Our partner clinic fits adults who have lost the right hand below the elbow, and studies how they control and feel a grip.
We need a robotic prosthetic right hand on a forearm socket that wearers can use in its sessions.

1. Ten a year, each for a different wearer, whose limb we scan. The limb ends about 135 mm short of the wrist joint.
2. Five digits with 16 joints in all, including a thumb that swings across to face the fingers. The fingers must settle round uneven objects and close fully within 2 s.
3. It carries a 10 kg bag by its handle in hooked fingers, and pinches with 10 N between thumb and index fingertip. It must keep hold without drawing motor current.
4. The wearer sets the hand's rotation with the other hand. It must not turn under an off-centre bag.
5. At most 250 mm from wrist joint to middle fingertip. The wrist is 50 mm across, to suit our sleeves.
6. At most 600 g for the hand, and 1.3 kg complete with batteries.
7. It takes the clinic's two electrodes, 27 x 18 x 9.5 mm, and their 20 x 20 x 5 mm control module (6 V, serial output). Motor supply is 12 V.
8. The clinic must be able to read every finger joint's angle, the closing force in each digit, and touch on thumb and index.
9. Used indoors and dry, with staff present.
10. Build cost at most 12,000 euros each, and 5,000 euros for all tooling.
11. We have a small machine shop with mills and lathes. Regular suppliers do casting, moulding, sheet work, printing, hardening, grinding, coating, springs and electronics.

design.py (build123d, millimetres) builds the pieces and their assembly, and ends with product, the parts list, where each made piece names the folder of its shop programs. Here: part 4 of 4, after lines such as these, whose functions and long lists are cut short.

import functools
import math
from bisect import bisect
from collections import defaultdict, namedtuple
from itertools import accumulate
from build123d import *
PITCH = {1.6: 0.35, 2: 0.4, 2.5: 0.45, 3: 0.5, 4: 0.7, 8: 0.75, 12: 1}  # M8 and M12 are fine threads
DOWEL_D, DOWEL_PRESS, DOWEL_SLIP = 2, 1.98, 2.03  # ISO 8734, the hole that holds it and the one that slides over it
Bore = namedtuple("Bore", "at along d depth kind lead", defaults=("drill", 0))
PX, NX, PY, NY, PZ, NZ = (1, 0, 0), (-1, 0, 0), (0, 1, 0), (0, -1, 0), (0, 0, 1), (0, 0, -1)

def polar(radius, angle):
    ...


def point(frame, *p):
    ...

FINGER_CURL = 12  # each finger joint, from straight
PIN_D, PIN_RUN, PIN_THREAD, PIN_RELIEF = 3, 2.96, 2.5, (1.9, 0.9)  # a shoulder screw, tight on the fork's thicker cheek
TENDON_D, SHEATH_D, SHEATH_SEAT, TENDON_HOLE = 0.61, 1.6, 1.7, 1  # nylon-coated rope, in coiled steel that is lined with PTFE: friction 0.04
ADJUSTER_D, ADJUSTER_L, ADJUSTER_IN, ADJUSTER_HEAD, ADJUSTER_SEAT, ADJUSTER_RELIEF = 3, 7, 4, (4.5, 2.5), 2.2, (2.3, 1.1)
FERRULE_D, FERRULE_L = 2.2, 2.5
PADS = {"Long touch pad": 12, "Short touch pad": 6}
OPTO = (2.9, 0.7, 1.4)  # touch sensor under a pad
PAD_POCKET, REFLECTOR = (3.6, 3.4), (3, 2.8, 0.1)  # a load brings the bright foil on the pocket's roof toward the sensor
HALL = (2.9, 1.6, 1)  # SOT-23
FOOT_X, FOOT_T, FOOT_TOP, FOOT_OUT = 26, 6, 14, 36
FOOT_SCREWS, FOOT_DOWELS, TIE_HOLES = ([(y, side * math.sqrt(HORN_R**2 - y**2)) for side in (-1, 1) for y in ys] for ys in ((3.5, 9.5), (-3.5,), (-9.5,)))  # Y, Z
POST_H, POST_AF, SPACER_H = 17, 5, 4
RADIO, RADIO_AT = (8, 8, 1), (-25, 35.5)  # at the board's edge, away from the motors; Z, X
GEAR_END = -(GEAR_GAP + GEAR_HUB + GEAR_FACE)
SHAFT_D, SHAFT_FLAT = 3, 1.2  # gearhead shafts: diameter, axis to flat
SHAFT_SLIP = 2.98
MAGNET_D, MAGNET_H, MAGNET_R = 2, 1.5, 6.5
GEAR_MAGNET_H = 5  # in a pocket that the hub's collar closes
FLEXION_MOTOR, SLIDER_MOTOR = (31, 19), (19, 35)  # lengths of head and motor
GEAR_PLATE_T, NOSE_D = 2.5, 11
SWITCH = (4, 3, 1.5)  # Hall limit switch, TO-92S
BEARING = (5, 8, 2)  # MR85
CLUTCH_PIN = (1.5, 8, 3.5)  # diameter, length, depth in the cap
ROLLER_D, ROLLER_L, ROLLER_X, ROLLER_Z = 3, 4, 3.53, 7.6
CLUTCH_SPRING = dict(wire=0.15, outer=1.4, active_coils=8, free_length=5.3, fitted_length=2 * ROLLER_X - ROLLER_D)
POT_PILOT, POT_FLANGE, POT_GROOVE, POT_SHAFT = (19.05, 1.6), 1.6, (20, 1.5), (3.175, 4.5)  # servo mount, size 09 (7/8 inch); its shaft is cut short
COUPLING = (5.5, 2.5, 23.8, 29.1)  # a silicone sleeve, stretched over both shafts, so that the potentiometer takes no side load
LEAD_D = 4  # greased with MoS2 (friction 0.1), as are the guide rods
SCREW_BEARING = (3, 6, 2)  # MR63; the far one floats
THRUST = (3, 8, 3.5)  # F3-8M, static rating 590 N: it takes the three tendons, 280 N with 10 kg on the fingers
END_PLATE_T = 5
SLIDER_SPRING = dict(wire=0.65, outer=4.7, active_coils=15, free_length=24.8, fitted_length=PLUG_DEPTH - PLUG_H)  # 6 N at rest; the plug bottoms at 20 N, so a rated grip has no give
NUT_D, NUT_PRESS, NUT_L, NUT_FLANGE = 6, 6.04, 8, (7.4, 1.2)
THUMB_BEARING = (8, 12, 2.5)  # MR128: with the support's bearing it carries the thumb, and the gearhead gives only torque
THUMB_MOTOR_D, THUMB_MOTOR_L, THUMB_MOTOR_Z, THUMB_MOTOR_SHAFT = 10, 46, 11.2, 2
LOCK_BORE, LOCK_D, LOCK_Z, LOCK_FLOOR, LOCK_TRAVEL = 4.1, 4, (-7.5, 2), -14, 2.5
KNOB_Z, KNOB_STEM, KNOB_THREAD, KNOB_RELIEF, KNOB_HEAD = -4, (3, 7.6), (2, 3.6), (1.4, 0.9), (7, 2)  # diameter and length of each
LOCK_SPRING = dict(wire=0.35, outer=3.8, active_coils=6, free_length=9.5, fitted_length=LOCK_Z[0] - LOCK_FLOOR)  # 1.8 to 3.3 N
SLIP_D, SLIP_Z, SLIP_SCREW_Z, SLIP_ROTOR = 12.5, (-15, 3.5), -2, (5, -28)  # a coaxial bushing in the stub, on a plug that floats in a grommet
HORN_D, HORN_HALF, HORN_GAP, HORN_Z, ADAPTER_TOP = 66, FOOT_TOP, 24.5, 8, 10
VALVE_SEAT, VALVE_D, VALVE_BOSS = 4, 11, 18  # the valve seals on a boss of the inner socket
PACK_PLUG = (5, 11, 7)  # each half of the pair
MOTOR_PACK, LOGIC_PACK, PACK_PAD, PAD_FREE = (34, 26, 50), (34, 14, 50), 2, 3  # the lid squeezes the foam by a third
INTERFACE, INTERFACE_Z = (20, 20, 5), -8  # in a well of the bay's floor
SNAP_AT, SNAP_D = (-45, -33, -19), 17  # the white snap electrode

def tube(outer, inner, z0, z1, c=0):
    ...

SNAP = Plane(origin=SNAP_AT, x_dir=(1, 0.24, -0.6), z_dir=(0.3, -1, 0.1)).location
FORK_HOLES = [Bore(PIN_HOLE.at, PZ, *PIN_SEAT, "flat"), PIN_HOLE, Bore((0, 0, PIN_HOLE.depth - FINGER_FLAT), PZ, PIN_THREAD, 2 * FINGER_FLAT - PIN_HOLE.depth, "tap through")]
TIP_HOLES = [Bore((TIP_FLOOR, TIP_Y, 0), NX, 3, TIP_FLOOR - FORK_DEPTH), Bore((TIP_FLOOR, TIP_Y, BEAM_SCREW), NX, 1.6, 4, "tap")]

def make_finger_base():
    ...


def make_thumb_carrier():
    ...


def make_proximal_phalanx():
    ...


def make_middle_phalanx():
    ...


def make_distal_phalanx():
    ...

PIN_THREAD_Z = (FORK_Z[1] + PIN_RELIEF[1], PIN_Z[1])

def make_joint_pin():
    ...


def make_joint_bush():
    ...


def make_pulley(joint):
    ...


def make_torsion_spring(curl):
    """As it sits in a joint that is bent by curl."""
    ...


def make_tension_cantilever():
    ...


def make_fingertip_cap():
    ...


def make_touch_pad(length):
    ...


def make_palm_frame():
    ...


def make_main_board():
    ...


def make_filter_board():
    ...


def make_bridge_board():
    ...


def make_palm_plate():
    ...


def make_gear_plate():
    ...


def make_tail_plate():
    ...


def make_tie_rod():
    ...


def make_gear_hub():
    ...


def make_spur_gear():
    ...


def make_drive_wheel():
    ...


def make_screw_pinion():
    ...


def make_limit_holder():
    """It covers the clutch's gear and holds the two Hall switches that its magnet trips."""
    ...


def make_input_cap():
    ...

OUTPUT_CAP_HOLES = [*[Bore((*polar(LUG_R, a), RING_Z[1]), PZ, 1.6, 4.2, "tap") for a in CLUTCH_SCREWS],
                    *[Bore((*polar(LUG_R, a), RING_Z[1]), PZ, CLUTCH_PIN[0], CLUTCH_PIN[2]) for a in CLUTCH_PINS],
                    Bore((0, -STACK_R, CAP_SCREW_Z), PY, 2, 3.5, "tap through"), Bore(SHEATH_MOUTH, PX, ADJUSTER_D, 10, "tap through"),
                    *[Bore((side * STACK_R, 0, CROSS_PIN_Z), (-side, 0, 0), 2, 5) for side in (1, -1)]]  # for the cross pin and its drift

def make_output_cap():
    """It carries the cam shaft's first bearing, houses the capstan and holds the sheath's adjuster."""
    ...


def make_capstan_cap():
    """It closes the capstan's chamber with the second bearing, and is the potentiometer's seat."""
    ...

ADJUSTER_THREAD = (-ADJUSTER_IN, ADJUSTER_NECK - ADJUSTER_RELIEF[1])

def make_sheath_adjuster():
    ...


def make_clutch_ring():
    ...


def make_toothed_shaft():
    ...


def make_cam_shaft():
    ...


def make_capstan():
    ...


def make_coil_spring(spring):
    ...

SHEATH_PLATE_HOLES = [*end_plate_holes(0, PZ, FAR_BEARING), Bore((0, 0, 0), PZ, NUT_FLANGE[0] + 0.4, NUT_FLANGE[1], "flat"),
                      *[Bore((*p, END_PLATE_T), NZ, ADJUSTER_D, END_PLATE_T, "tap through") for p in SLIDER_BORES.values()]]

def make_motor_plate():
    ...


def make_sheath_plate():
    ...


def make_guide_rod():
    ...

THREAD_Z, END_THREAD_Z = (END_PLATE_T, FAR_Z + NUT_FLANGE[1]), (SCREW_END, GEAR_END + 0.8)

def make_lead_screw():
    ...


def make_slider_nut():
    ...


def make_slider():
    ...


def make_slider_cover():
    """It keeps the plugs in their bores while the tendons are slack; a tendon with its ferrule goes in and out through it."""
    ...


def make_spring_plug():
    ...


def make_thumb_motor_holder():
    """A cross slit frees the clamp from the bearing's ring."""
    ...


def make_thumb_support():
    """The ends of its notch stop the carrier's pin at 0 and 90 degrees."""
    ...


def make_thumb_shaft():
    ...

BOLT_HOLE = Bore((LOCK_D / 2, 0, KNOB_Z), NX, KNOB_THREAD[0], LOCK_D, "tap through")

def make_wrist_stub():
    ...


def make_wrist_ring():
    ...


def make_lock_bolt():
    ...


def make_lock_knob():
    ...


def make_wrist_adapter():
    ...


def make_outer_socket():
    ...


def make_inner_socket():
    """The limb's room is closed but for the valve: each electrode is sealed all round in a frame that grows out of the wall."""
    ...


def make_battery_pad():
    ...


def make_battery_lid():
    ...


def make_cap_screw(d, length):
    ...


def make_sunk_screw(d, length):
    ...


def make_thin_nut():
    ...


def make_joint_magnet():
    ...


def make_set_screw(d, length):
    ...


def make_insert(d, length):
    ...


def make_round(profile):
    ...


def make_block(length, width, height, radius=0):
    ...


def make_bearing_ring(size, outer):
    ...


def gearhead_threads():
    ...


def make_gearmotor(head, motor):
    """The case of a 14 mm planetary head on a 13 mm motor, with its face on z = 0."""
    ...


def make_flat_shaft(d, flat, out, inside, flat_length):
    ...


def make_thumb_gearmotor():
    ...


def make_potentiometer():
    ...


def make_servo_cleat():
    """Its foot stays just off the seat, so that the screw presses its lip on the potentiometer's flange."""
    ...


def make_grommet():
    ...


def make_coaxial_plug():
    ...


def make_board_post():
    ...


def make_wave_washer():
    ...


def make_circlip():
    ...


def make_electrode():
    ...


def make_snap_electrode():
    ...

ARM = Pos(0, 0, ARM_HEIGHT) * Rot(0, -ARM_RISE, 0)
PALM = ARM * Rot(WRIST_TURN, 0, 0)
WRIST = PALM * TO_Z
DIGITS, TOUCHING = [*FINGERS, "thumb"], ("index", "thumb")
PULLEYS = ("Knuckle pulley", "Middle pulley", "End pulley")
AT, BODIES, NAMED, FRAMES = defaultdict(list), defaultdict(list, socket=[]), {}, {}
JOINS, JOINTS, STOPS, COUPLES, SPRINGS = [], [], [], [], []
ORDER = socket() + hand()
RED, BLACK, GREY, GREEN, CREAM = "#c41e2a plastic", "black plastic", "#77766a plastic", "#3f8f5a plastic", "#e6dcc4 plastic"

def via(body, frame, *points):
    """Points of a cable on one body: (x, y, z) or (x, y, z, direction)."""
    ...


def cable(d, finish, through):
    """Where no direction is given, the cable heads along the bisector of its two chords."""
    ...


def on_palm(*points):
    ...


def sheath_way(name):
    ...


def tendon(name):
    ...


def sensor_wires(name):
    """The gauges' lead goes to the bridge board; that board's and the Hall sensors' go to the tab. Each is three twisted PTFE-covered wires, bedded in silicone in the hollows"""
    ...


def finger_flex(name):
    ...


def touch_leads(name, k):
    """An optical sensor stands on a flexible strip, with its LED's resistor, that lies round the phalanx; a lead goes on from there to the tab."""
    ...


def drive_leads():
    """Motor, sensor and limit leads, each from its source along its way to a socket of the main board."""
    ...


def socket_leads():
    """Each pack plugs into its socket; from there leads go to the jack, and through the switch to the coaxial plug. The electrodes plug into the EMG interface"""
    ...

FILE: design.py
def wrist_leads():
    hanging = on_palm((14.5, -8, -4.5), (23.5, -19, -7), (29, -23.5, 3), (20.5, -23, 12.5), (2.5, -26.5, 3), (-16, -26, -10))
    tie = via("palm", WRIST, *[(-TIE_HOLES[1][1], TIE_HOLES[1][0], z, NZ) for z in (FOOT_X - 2, HORN_Z)]) + via("palm", ARM, (-3, 6, 31.5), (-40, 6, 57))
    return [cable(2, GREY, via("palm", WRIST, (0, -2, SLIP_Z[1], PZ)) + hanging + via("palm", ARM * SNAP, (*polar(SNAP_D / 2, 30), 1.5, (*polar(1, 210), 0)))), cable(1.8, CREAM, tie)]


def cables():
    return [*[tendon(name) for name in DIGITS], *[cable(SHEATH_D, "stainless steel", sheath_way(name)) for name in DIGITS],
            *[wire for name in DIGITS for wire in sensor_wires(name)], *[run for name in DIGITS for run in finger_flex(name)],
            *[lead for name in TOUCHING for k in range(len(PADS)) for lead in touch_leads(name, k)],
            *drive_leads(), *socket_leads(), *wrist_leads()]


# ================================================================ the pieces
ALLOY, AL, STAINLESS = "aluminium 7075-T6", "aluminium 6061-T6", "stainless steel 303"
SKIN = "#dd9a68 paint"
SCREWS = {"Screw": "ISO4762", "Set screw": "ISO4026", "Countersunk screw": "ISO10642"}  # those in the hand go in with medium threadlocker


def threads(holes):
    return [{"male": False, "d": h.d, "pitch": PITCH[h.d], "from": h.at, "to": tuple(Vector(h.at) + Vector(h.along) * h.depth)} for h in holes if h.kind.startswith("tap")]

def male(d, z0, z1):
    return {"male": True, "d": d, "pitch": PITCH[d], "from": (0, 0, z0), "to": (0, 0, z1)}


def made(name, material, finish, **more):
    return {name: {"folder": name.lower().replace(" ", "_"), "material": material, "finish": finish, **more}}


def bought(name, what, material, finish, grams, **more):
    return {name: {"bought": what, "material": material, "finish": finish, "grams": grams, **more}}


def unit(name, moving, what, finish, grams, moving_grams, **more):
    return bought(name, what, "steel", finish, grams, **more) | bought(f"{name} {moving}", what, "steel", "bright steel", moving_grams)


def pieces():
    table = {}
    for name in ("Finger base", "Thumb carrier", "Proximal phalanx", "Middle phalanx", "Distal phalanx", *PULLEYS, "Palm frame", "Gear plate", "Gear hub", "Spring plug", "Thumb motor holder", "Thumb shaft"):
        table |= made(name, ALLOY, "aluminium")
    for name in ("Tail plate", "Tie rod", "Input cap", "Capstan cap", "Capstan", "Motor plate", "Slider", "Thumb support", "Wrist adapter", "Wrist stub"):
        table |= made(name, AL, "aluminium")
    table |= made("Sheath plate", AL, "aluminium", threads=threads(SHEATH_PLATE_HOLES)) | made("Output cap", AL, "aluminium", threads=threads(OUTPUT_CAP_HOLES))
    for name, holes in (("Proximal phalanx", FORK_HOLES), ("Middle phalanx", FORK_HOLES), ("Distal phalanx", FORK_HOLES + TIP_HOLES)):
        table[name]["threads"] = threads(holes)
    for name, cut in (("Joint pin", [male(PIN_THREAD, *PIN_THREAD_Z)]), ("Sheath adjuster", [male(ADJUSTER_D, *ADJUSTER_THREAD)]), ("Lock bolt", threads([BOLT_HOLE])),
                      ("Lock knob", [male(KNOB_THREAD[0], -KNOB_THREAD[1], -KNOB_RELIEF[1])])):
        table |= made(name, STAINLESS, "stainless steel", threads=cut)
    table |= made("Guide rod", STAINLESS, "stainless steel") | made("Screw pinion", "brass C360", "brass") | made("Joint bush", "phosphor bronze", "bronze")
    table |= made("Wrist ring", "acetal (POM)", "black plastic")
    for name in ("Clutch ring", "Toothed shaft", "Cam shaft"):
        table |= made(name, "tool steel O1", "bright steel")
    for name in ("Finger spring", "Thumb spring"):
        table |= made(name, "spring steel", "bright steel", flexible=True)
    for name in ("Clutch spring", "Slider spring", "Lock spring"):
        table |= made(name, "spring steel", "bright steel")
    for name in ("Main board", "Filter board", "Bridge board"):
        table |= made(name, "FR4", "#2f7d3a plastic")
    for name in PADS:
        table |= made(name, "silicone", "black rubber")
    for name in ("Spur gear", "Drive wheel"):
        table |= made(name, "acetal (POM)", CREAM)
    table |= made("Limit holder", "PA12", "#c9b890 plastic") | made("Tension cantilever", "stainless steel 420", "stainless steel")
    table |= made("Outer socket", "PA12", SKIN) | made("Battery lid", "PA12", SKIN)
    table |= made("Inner socket", "PA12", "#d9b3a3 paint") | made("Fingertip cap", "silicone", "#b9b6aa plastic") | made("Slider cover", "stainless steel 304", "stainless steel")
    table |= made("Battery pad", "foam", "black rubber")
    table |= made("Palm plate", "phenolic laminate", "#202124 plastic")
    table |= made("Lead screw", "stainless steel 304", "stainless steel", threads=[male(LEAD_D, *THREAD_Z), male(3, *END_THREAD_Z)])
    table |= made("Slider nut", "phosphor bronze", "bronze", threads=threads([Bore((0, 0, -NUT_L), PZ, LEAD_D, NUT_L + NUT_FLANGE[1], "tap")]))
    table |= unit("Flexion gearmotor", "shaft", "brushed DC motor 12 V 1 W, 13 mm, with 14 mm planetary gearhead 491:1, 0.3 N m, 0.42 peak", "#1c1c1e paint", 38, 1, threads=threads(gearhead_threads()))
    table |= unit("Slider gearmotor", "shaft", "brushed DC motor 12 V 2.7 W, 13 mm, with 14 mm planetary gearhead 16:1 and 100-line encoder, 0.042 N m, 0.11 peak", "#1c1c1e paint", 37, 1, threads=threads(gearhead_threads()))
    table |= unit("Opposition gearmotor", "shaft", "brushed DC motor 12 V 0.4 W, 10 mm, with planetary gearhead 1024:1 and 10-line encoder, 0.1 N m, 0.2 peak", "nickel", 18, 0.3)
    table |= unit("Potentiometer", "shaft", "precision potentiometer 7/8 inch, 10k, servo mount size 09, shaft 3.175 cut short", "aluminium", 11, 0.6)
    table |= bought("Servo cleat", "servo-mount cleat for M1.6", "stainless steel", "stainless steel", 0.15)
    table |= bought("Sleeve coupling", "silicone sleeve 2.5 x 5.5, 60 Shore A, coupling for 3.175 mm shafts", "silicone", "white rubber", 0.1)
    table |= bought("Slip ring", "coaxial wrist bushing 12.5 mm, slip ring with sprung contacts, 6 ways, 2 A", "brass", "black plastic", 7) | bought("Slip ring rotor", "coaxial wrist plug 5 mm, slip ring, 6 ways, 2 A", "brass", "brass", 1.5)
    table |= bought("Grommet", "rubber grommet for an 8 mm hole, 8 x 4, 1.5 mm panel", "rubber", "black rubber", 0.5, flexible=True)
    table |= unit("Thrust bearing", "shaft washer", "thrust ball bearing F3-8M 3x8x3.5", "bright steel", 0.6, 0.3)
    for length, grams in ((6, 0.15), (8, 0.2)):
        table |= bought(f"Dowel 2x{length}", f"hardened dowel pin 2 m6 x {length}, steel, ISO 8734", "hardened steel, 60 HRC", "ground steel", grams)
    table["Nut M3"] = {"bought": "ISO4035 M3", "finish": "stainless steel"}
    for size, what, outer, inner in (("MR85", "ball bearing MR85 5x8x2", 0.15, 0.15), ("MR63", "ball bearing MR63 3x6x2", 0.12, 0.08), ("MR128", "ball bearing MR128 8x12x2.5", 0.4, 0.3)):
        table |= bought(f"Bearing {size} outer ring", what, "steel", "bright steel", outer) | bought(f"Bearing {size} inner ring", what, "steel", "bright steel", inner)
    table |= bought("Joint magnet", "ring magnet 9 x 6.6 x 2 with D-bore, diametral", "steel", "nickel", 0.4) | bought("Joint sensor", "linear Hall sensor SOT-23, 5 V", "epoxy", "black plastic", 0.01)
    table |= bought("Touch sensor", "reflective optical sensor, 5 V", "epoxy", "black plastic", 0.01) | bought("Touch reflector", "bright aluminium foil with silicone adhesive", "aluminium", "aluminium", 0.002)
    table |= bought("Strain gauge", "semiconductor strain gauge, matched half bridge 2 x 1k on one carrier", "polyimide", "#b8702c plastic", 0.001)
    table |= bought("Limit switch", "omnipolar Hall switch TO-92S, 5 V, 6 mT, push-pull output", "epoxy", "black plastic", 0.1) | {"Limit magnet": {"bought": "MAGNET 2x1.5"}, "Gear magnet": {"bought": "MAGNET 2x5"}}
    table |= bought("Ferrule", "crimp stop for 0.6 mm wire rope", "copper", "copper", 0.07) | bought("Clutch roller", "bearing roller 3 x 4, hardened", "steel", "bright steel", 0.22)
    table |= bought("Spring pin", "slotted spring pin ISO 8752 1.5 x 8", "spring steel", "bright steel", 0.07)
    table |= bought("Board post", "hexagon standoff M2.5 x 17, male-female, aluminium", "aluminium", "aluminium", 0.95, threads=[male(2.5, -4, 0), *threads([Bore((0, 0, POST_H), NZ, 2.5, 7, "tap")])])
    table |= bought("Spacer", "nylon spacer sleeve M2.5 x 4", "nylon", "white plastic", 0.05)
    table |= bought("Wave washer", "wave spring washer 25 x 35 x 0.5, for 25 mm shaft, 1.9 free, 150 N at 1.2", "spring steel", "bright steel", 1.8, flexible=True)
    table |= bought("Circlip", "shaft circlip DIN 471 25 x 1.2, groove 23.9 x 1.3", "spring steel", "blackened steel", 1.8)
    table |= bought("Motor switch", "two-pole latching push switch 12 mm, 24 V 2 A", "plastic", "#e4dccb plastic", 5, threads=[male(12, -8, 0)])
    table |= bought("Charging jack", "DC panel socket 5.5 x 2.1, M8, 24 V 2 A", "plastic", "black plastic", 3, threads=[male(8, -8, 0)])
    table |= bought("Suction valve", "prosthetic expulsion valve M8 with its sealing ring", "plastic", "black plastic", 2, threads=[male(8, -VALVE_SEAT - 5, -VALVE_SEAT)])
    table |= bought("Motor battery", "hard-cased lithium-ion pack 12 V 1.5 Ah with plug, 15 V charger input, 2 A fuse, protection and thermistor", "plastic", "#2c56a0 plastic", 105)
    table |= bought("Logic battery", "hard-cased rechargeable pack 6 V 1.5 Ah with plug, 15 V charger input, 0.5 A fuse, output diode, protection and thermistor", "plastic", "#2c56a0 plastic", 60)
    for name in ("Battery socket", "Battery plug"):
        table |= bought(name, "keyed 4-way plug and socket, 3 A", "plastic", "white plastic", 0.4)
    table |= bought("Electrode", "myoelectric electrode 27 x 18, 6 V", "plastic", "#c9c4b8 plastic", 4.5) | bought("Snap electrode", "EMG snap electrode with lead", "plastic", "#e8e0d6 plastic", 2)
    table |= bought("EMG interface", "myoelectric control module 6 V with serial output", "plastic", "black plastic", 6)
    table |= bought("Radio", "Bluetooth module 8 x 8 x 1 with aerial", "epoxy", "black plastic", 0.2)
    for name in AT:
        kind, _, size = name.rpartition(" ")
        if kind in SCREWS and size[0] == "M":
            table[name] = {"bought": f"{SCREWS[kind]} {size}", "finish": "stainless steel"}
        if kind == "Insert":
            table[name] = {"bought": name.upper()}
    for d, grams in ((8, 1.2), (12, 1.7)):
        table |= bought(f"Insert M{d}x5", f"threaded brass bush M{d} x {PITCH[d]}, heat-set, 5 long", "brass", "brass", grams, threads=threads([Bore((0, 0, 0), NZ, d, 5, "tap")]))
    return table


def copies(name, piece):
    return [place * piece for place in AT[name]]


if __name__ == "__main__":
    assembly = Compound(children=[
        *copies("Outer socket", make_outer_socket()),  # Outer socket
        *copies("Insert M3x4", make_insert(3, 4)),  # Insert M3x4
        *copies("Insert M12x5", make_insert(12, 5)),  # Insert M12x5
        *copies("Insert M8x5", make_insert(8, 5)),  # Insert M8x5
        *copies("Motor switch", make_round([(-15, 0), (-15, 10), (-8, 10), (-8, 12), (0, 12), (0, 13.6), (1.4, 13.6, 0.5), (1.4, 9), (0.8, 9), (0.8, 6), (3, 6, 0.6), (3, 0)])),  # Motor switch
        *copies("Charging jack", make_round([(-13, 0), (-13, 6.6), (-8, 6.6), (-8, 8), (0, 8), (0, 11), (2, 11, 0.4), (2, 5.7), (-7, 5.7), (-7, 2), (1, 2, 0.4), (1, 0)])),  # Charging jack
        *copies("EMG interface", make_block(*INTERFACE, 2)),  # EMG interface
        *copies("Battery socket", make_block(*PACK_PLUG, 0.5)),  # Battery socket
        *copies("Battery plug", make_block(PACK_PLUG[0] - 1, PACK_PLUG[1] - 1, PACK_PLUG[2], 0.5)),  # Battery plug
        *copies("Inner socket", make_inner_socket()),  # Inner socket
        *copies("Insert M3x3", make_insert(3, 3)),  # Insert M3x3
        *copies("Electrode", make_electrode()),  # Electrode
        *copies("Screw M3x5", make_cap_screw(3, 5)),  # Screw M3x5
        *copies("Suction valve", make_round([(-VALVE_SEAT - 5, 2), (-VALVE_SEAT - 5, 8, 0.5), (-VALVE_SEAT, 8), (-VALVE_SEAT, VALVE_D), (2, VALVE_D, 0.8), (2, 2)])),  # Suction valve
        *copies("Battery pad", make_battery_pad()),  # Battery pad
        *copies("Motor battery", make_block(MOTOR_PACK[0], MOTOR_PACK[2], MOTOR_PACK[1], 3)),  # Motor battery
        *copies("Logic battery", make_block(LOGIC_PACK[0], LOGIC_PACK[2], LOGIC_PACK[1], 3)),  # Logic battery
        *copies("Battery lid", make_battery_lid()),  # Battery lid
        *copies("Screw M3x12", make_cap_screw(3, 12)),  # Screw M3x12
        *copies("Wrist stub", make_wrist_stub()),  # Wrist stub
        *copies("Wrist ring", make_wrist_ring()),  # Wrist ring
        *copies("Lock spring", make_coil_spring(LOCK_SPRING)),  # Lock spring
        *copies("Lock bolt", make_lock_bolt()),  # Lock bolt
        *copies("Lock knob", make_lock_knob()),  # Lock knob
        *copies("Countersunk screw M3x10", make_sunk_screw(3, 10)),  # Countersunk screw M3x10
        *copies("Grommet", make_grommet()),  # Grommet
        *copies("Wave washer", make_wave_washer()),  # Wave washer
        *copies("Slip ring", make_round([(SLIP_Z[0], SLIP_D, 0.3), (SLIP_Z[1], SLIP_D, 0.3), (SLIP_Z[1], 0), (-5, 0), (-5, SLIP_ROTOR[0] + 0.04), (SLIP_Z[0], SLIP_ROTOR[0] + 0.04, 0.5)])),  # Slip ring
        *copies("Slip ring rotor", make_coaxial_plug()),  # Slip ring rotor
        *copies("Circlip", make_circlip()),  # Circlip
        *copies("Palm frame", make_palm_frame()),  # Palm frame
        *copies("Dowel 2x8", make_round(tube(DOWEL_D, 0, 0, 8, 0.2))),  # Dowel 2x8
        *copies("Dowel 2x6", make_round(tube(DOWEL_D, 0, 0, 6, 0.2))),  # Dowel 2x6
        *copies("Finger base", make_finger_base()),  # Finger base
        *copies("Joint magnet", make_joint_magnet()),  # Joint magnet
        *copies("Joint bush", make_joint_bush()),  # Joint bush
        *copies("Finger spring", make_torsion_spring(FINGER_CURL)),  # Finger spring
        *copies("Knuckle pulley", make_pulley(0)),  # Knuckle pulley
        *copies("Proximal phalanx", make_proximal_phalanx()),  # Proximal phalanx
        *copies("Joint pin", make_joint_pin()),  # Joint pin
        *copies("Joint sensor", make_block(*HALL)),  # Joint sensor
        *copies("Bridge board", make_bridge_board()),  # Bridge board
        *copies("Touch sensor", make_block(OPTO[0], OPTO[2], OPTO[1])),  # Touch sensor
        *copies("Touch reflector", make_block(*REFLECTOR)),  # Touch reflector
        *copies("Long touch pad", make_touch_pad(PADS["Long touch pad"])),  # Long touch pad
        *copies("Middle pulley", make_pulley(1)),  # Middle pulley
        *copies("Middle phalanx", make_middle_phalanx()),  # Middle phalanx
        *copies("Short touch pad", make_touch_pad(PADS["Short touch pad"])),  # Short touch pad
        *copies("End pulley", make_pulley(2)),  # End pulley
        *copies("Distal phalanx", make_distal_phalanx()),  # Distal phalanx
        *copies("Tension cantilever", make_tension_cantilever()),  # Tension cantilever
        *copies("Strain gauge", make_block(1.2, 2.4, 0.2)),  # Strain gauge
        *copies("Screw M1.6x5", make_cap_screw(1.6, 5)),  # Screw M1.6x5
        *copies("Ferrule", make_round(tube(FERRULE_D - 0.05, 0.65, 0, FERRULE_L))),  # Ferrule
        *copies("Fingertip cap", make_fingertip_cap()),  # Fingertip cap
        *copies("Screw M2x8", make_cap_screw(2, 8)),  # Screw M2x8
        *copies("Limit switch", make_block(*SWITCH)),  # Limit switch
        *copies("Wrist adapter", make_wrist_adapter()),  # Wrist adapter
        *copies("Screw M3x8", make_cap_screw(3, 8)),  # Screw M3x8
        *copies("Screw M2.5x12", make_cap_screw(2.5, 12)),  # Screw M2.5x12
        *copies("Thumb motor holder", make_thumb_motor_holder()),  # Thumb motor holder
        *copies("Opposition gearmotor", make_thumb_gearmotor()),  # Opposition gearmotor
        *copies("Opposition gearmotor shaft", make_flat_shaft(THUMB_MOTOR_SHAFT - 0.02, 0.8, 5.4, 4.95, 4.6)),  # Opposition gearmotor shaft
        *copies("Thumb shaft", make_thumb_shaft()),  # Thumb shaft
        *copies("Thumb support", make_thumb_support()),  # Thumb support
        *copies("Bearing MR128 outer ring", make_bearing_ring(THUMB_BEARING, True)),  # Bearing MR128 outer ring
        *copies("Bearing MR128 inner ring", make_bearing_ring(THUMB_BEARING, False)),  # Bearing MR128 inner ring
        *copies("Bearing MR85 outer ring", make_bearing_ring(BEARING, True)),  # Bearing MR85 outer ring
        *copies("Bearing MR85 inner ring", make_bearing_ring(BEARING, False)),  # Bearing MR85 inner ring
        *copies("Screw M2x6", make_cap_screw(2, 6)),  # Screw M2x6
        *copies("Set screw M2x3", make_set_screw(2, 3)),  # Set screw M2x3
        *copies("Limit magnet", make_round(tube(MAGNET_D, 0, 0, MAGNET_H, 0.15))),  # Limit magnet
        *copies("Thumb carrier", make_thumb_carrier()),  # Thumb carrier
        *copies("Thumb spring", make_torsion_spring(0)),  # Thumb spring
        *copies("Set screw M3x5", make_set_screw(3, 5)),  # Set screw M3x5
        *copies("Screw M2.5x8", make_cap_screw(2.5, 8)),  # Screw M2.5x8
        *copies("Motor plate", make_motor_plate()),  # Motor plate
        *copies("Sheath plate", make_sheath_plate()),  # Sheath plate
        *copies("Bearing MR63 outer ring", make_bearing_ring(SCREW_BEARING, True)),  # Bearing MR63 outer ring
        *copies("Bearing MR63 inner ring", make_bearing_ring(SCREW_BEARING, False)),  # Bearing MR63 inner ring
        *copies("Thrust bearing", make_round(tube(THRUST[1], THRUST[0] + 0.2, 1.05, THRUST[2], 0.1))),  # Thrust bearing
        *copies("Thrust bearing shaft washer", make_round(tube(THRUST[1] - 0.2, THRUST[0], 0, 1, 0.1))),  # Thrust bearing shaft washer
        *copies("Sheath adjuster", make_sheath_adjuster()),  # Sheath adjuster
        *copies("Nut M3", make_thin_nut()),  # Nut M3
        *copies("Lead screw", make_lead_screw()),  # Lead screw
        *copies("Slider gearmotor", make_gearmotor(*SLIDER_MOTOR)),  # Slider gearmotor
        *copies("Slider gearmotor shaft", make_flat_shaft(SHAFT_SLIP, SHAFT_FLAT, END_PLATE_T - GEAR_END, 5.95, 7)),  # Slider gearmotor shaft
        *copies("Screw M1.6x8", make_cap_screw(1.6, 8)),  # Screw M1.6x8
        *copies("Guide rod", make_guide_rod()),  # Guide rod
        *copies("Slider", make_slider()),  # Slider
        *copies("Slider nut", make_slider_nut()),  # Slider nut
        *copies("Slider cover", make_slider_cover()),  # Slider cover
        *copies("Slider spring", make_coil_spring(SLIDER_SPRING)),  # Slider spring
        *copies("Spring plug", make_spring_plug()),  # Spring plug
        *copies("Screw M1.6x4", make_cap_screw(1.6, 4)),  # Screw M1.6x4
        *copies("Screw pinion", make_screw_pinion()),  # Screw pinion
        *copies("Drive wheel", make_drive_wheel()),  # Drive wheel
        *copies("Gear hub", make_gear_hub()),  # Gear hub
        *copies("Set screw M2x5", make_set_screw(2, 5)),  # Set screw M2x5
        *copies("Output cap", make_output_cap()),  # Output cap
        *copies("Cam shaft", make_cam_shaft()),  # Cam shaft
        *copies("Capstan", make_capstan()),  # Capstan
        *copies("Capstan cap", make_capstan_cap()),  # Capstan cap
        *copies("Sleeve coupling", make_round(tube(*COUPLING))),  # Sleeve coupling
        *copies("Servo cleat", make_servo_cleat()),  # Servo cleat
        *copies("Potentiometer", make_potentiometer()),  # Potentiometer
        *copies("Potentiometer shaft", make_round(tube(POT_SHAFT[0], 0, -POT_SHAFT[1], 3.95, 0.2))),  # Potentiometer shaft
        *copies("Filter board", make_filter_board()),  # Filter board
        *copies("Spring pin", make_round(tube(CLUTCH_PIN[0], 0.9, 0, CLUTCH_PIN[1], 0.1))),  # Spring pin
        *copies("Clutch ring", make_clutch_ring()),  # Clutch ring
        *copies("Clutch roller", make_round(tube(ROLLER_D, 0, 0, ROLLER_L, 0.2))),  # Clutch roller
        *copies("Clutch spring", make_coil_spring(CLUTCH_SPRING)),  # Clutch spring
        *copies("Input cap", make_input_cap()),  # Input cap
        *copies("Toothed shaft", make_toothed_shaft()),  # Toothed shaft
        *copies("Gear plate", make_gear_plate()),  # Gear plate
        *copies("Screw M1.6x16", make_cap_screw(1.6, 16)),  # Screw M1.6x16
        *copies("Flexion gearmotor", make_gearmotor(*FLEXION_MOTOR)),  # Flexion gearmotor
        *copies("Flexion gearmotor shaft", make_flat_shaft(SHAFT_SLIP, SHAFT_FLAT, GEAR_PLATE_T - GEAR_END, 5.95, 7)),  # Flexion gearmotor shaft
        *copies("Screw M1.6x6", make_cap_screw(1.6, 6)),  # Screw M1.6x6
        *copies("Tie rod", make_tie_rod()),  # Tie rod
        *copies("Tail plate", make_tail_plate()),  # Tail plate
        *copies("Spur gear", make_spur_gear()),  # Spur gear
        *copies("Gear magnet", make_round(tube(MAGNET_D, 0, 0, GEAR_MAGNET_H, 0.15))),  # Gear magnet
        *copies("Limit holder", make_limit_holder()),  # Limit holder
        *copies("Insert M2x4", make_insert(2, 4)),  # Insert M2x4
        *copies("Board post", make_board_post()),  # Board post
        *copies("Main board", make_main_board()),  # Main board
        *copies("Radio", make_block(*RADIO)),  # Radio
        *copies("Spacer", make_round(tube(5, 2.7, 0, SPACER_H))),  # Spacer
        *copies("Palm plate", make_palm_plate()),  # Palm plate
        *copies("Countersunk screw M2.5x12", make_sunk_screw(2.5, 12)),  # Countersunk screw M2.5x12
        *copies("Snap electrode", make_snap_electrode()),  # Snap electrode
    ])

    product = {
        "name": "SmartHand prosthetic hand with forearm socket",
        "yearly": 10,
        "pieces": pieces(),
        "bodies": dict(BODIES),
        # Hubs and the slider's nut are knurled; a bearing's "glue" is retaining compound, and the end nut's is threadlocker; the inserts are melted in, not pressed
        "joins": JOINS,
        "joints": sorted(JOINTS, key=lambda joint: list(BODIES).index(joint["on"])),
        "stops": STOPS,
        "couples": COUPLES,
        "springs": SPRINGS,
        # Capstans: 0.3 N m less 7% on 6.5 mm is 43 N of tendon, 60 at peak; a PTFE-lined sheath passes 90% on to the 6.5 mm knuckle pulley; 16.3 mm/s closes a digit in 1.35 s.
        # Slider: 0.042 N m, halved, on the greased M4 screw is 63 N, 21 a tendon, 45 at peak, and 82 to 94% through its sheath; 14.5 mm/s closes three fingers in 1.5 s.
        "drives": [{"joint": "index MCP", "by": NAMED["index", "motor"], "rated": 0.25, "peak": 0.36, "speed": 67, "brake": True},
                   {"joint": "thumb MCP", "by": NAMED["thumb", "motor"], "rated": 0.25, "peak": 0.36, "speed": 67, "brake": True},
                   {"joint": "middle MCP", "by": NAMED["slider", "motor"], "rated": 0.12, "peak": 0.27, "speed": 60, "brake": True},
                   {"joint": "thumb opposition", "by": NAMED["opposition", "motor"], "rated": 0.1, "peak": 0.2, "speed": 80}],
        "tools": [{"on": "Palm frame-1", "at": point(PALM, 149, 27, -6), "payload_kg": 10}],
        # Rails, each through the fuse in its pack, one pole of the switch (which stops the drives) and the slip ring to the "wrist" socket; the jack feeds both packs' chargers:
        #   12 V, 1.5 A, from the motor pack: four H-bridges of 1 A each on the main board, each with its current sensor
        #   6 V, 0.25 A, from the logic pack: the EMG interface, and 5 V regulators for supervisor, motor controllers, drive sensors and finger sensors;
        #     a step-down converter from 12 V stands in once that pack is flat
        # Controller A: thumb motor (0.3 A), its potentiometer and two limits at "thumb drive"; opposition motor (0.1 A), encoder and two limits at "opposition"
        # Controller B: index motor (0.3 A) and two limits at "index drive", slider motor (0.8 A) at "slider drive", its encoder at "encoder",
        #   index potentiometer and the slider's two limits at "sensors"
        # Supervisor: each digit's three Hall sensors, strain bridge and touch sensors by its flexible circuit and the multiplexer;
        #   the EMG interface, with its two electrodes and the reference electrode, by the serial line at "wrist"
        # Radio, on a 3.3 V regulator behind the supervisor's 5 V, with a level shifter in its data lines: sends all these readings to the clinic's computer
        "cables": cables(),
        "order": ORDER,
        "show": [{"move": {"index MCP": -12, "middle MCP": -12, "thumb opposition": -16}, "seconds": 0.8},
                 {"move": {"thumb opposition": 70}, "seconds": 1.1},
                 {"move": {"index MCP": 34, "middle MCP": 36, "thumb MCP": 12}, "seconds": 1.2},
                 {"move": {"index MCP": -12, "thumb MCP": 0, "thumb opposition": -10}, "seconds": 1.1},
                 {"move": {"middle MCP": 50, "thumb MCP": 29}, "seconds": 0.8},
                 {"move": {"wrist lock": LOCK_TRAVEL}, "seconds": 0.2},
                 {"move": {"wrist": -80}, "seconds": 0.9},
                 {"move": {"wrist": 0, "index MCP": 0, "middle MCP": 0, "thumb MCP": 0, "thumb opposition": 0}, "seconds": 1.1},
                 {"move": {"wrist lock": 0}, "seconds": 0.2}],
        "stands": False,
        "mounted": ["Outer socket-1"],  # worn on the forearm
        "spec": {"grams": 1020, "volts": 12},
    }
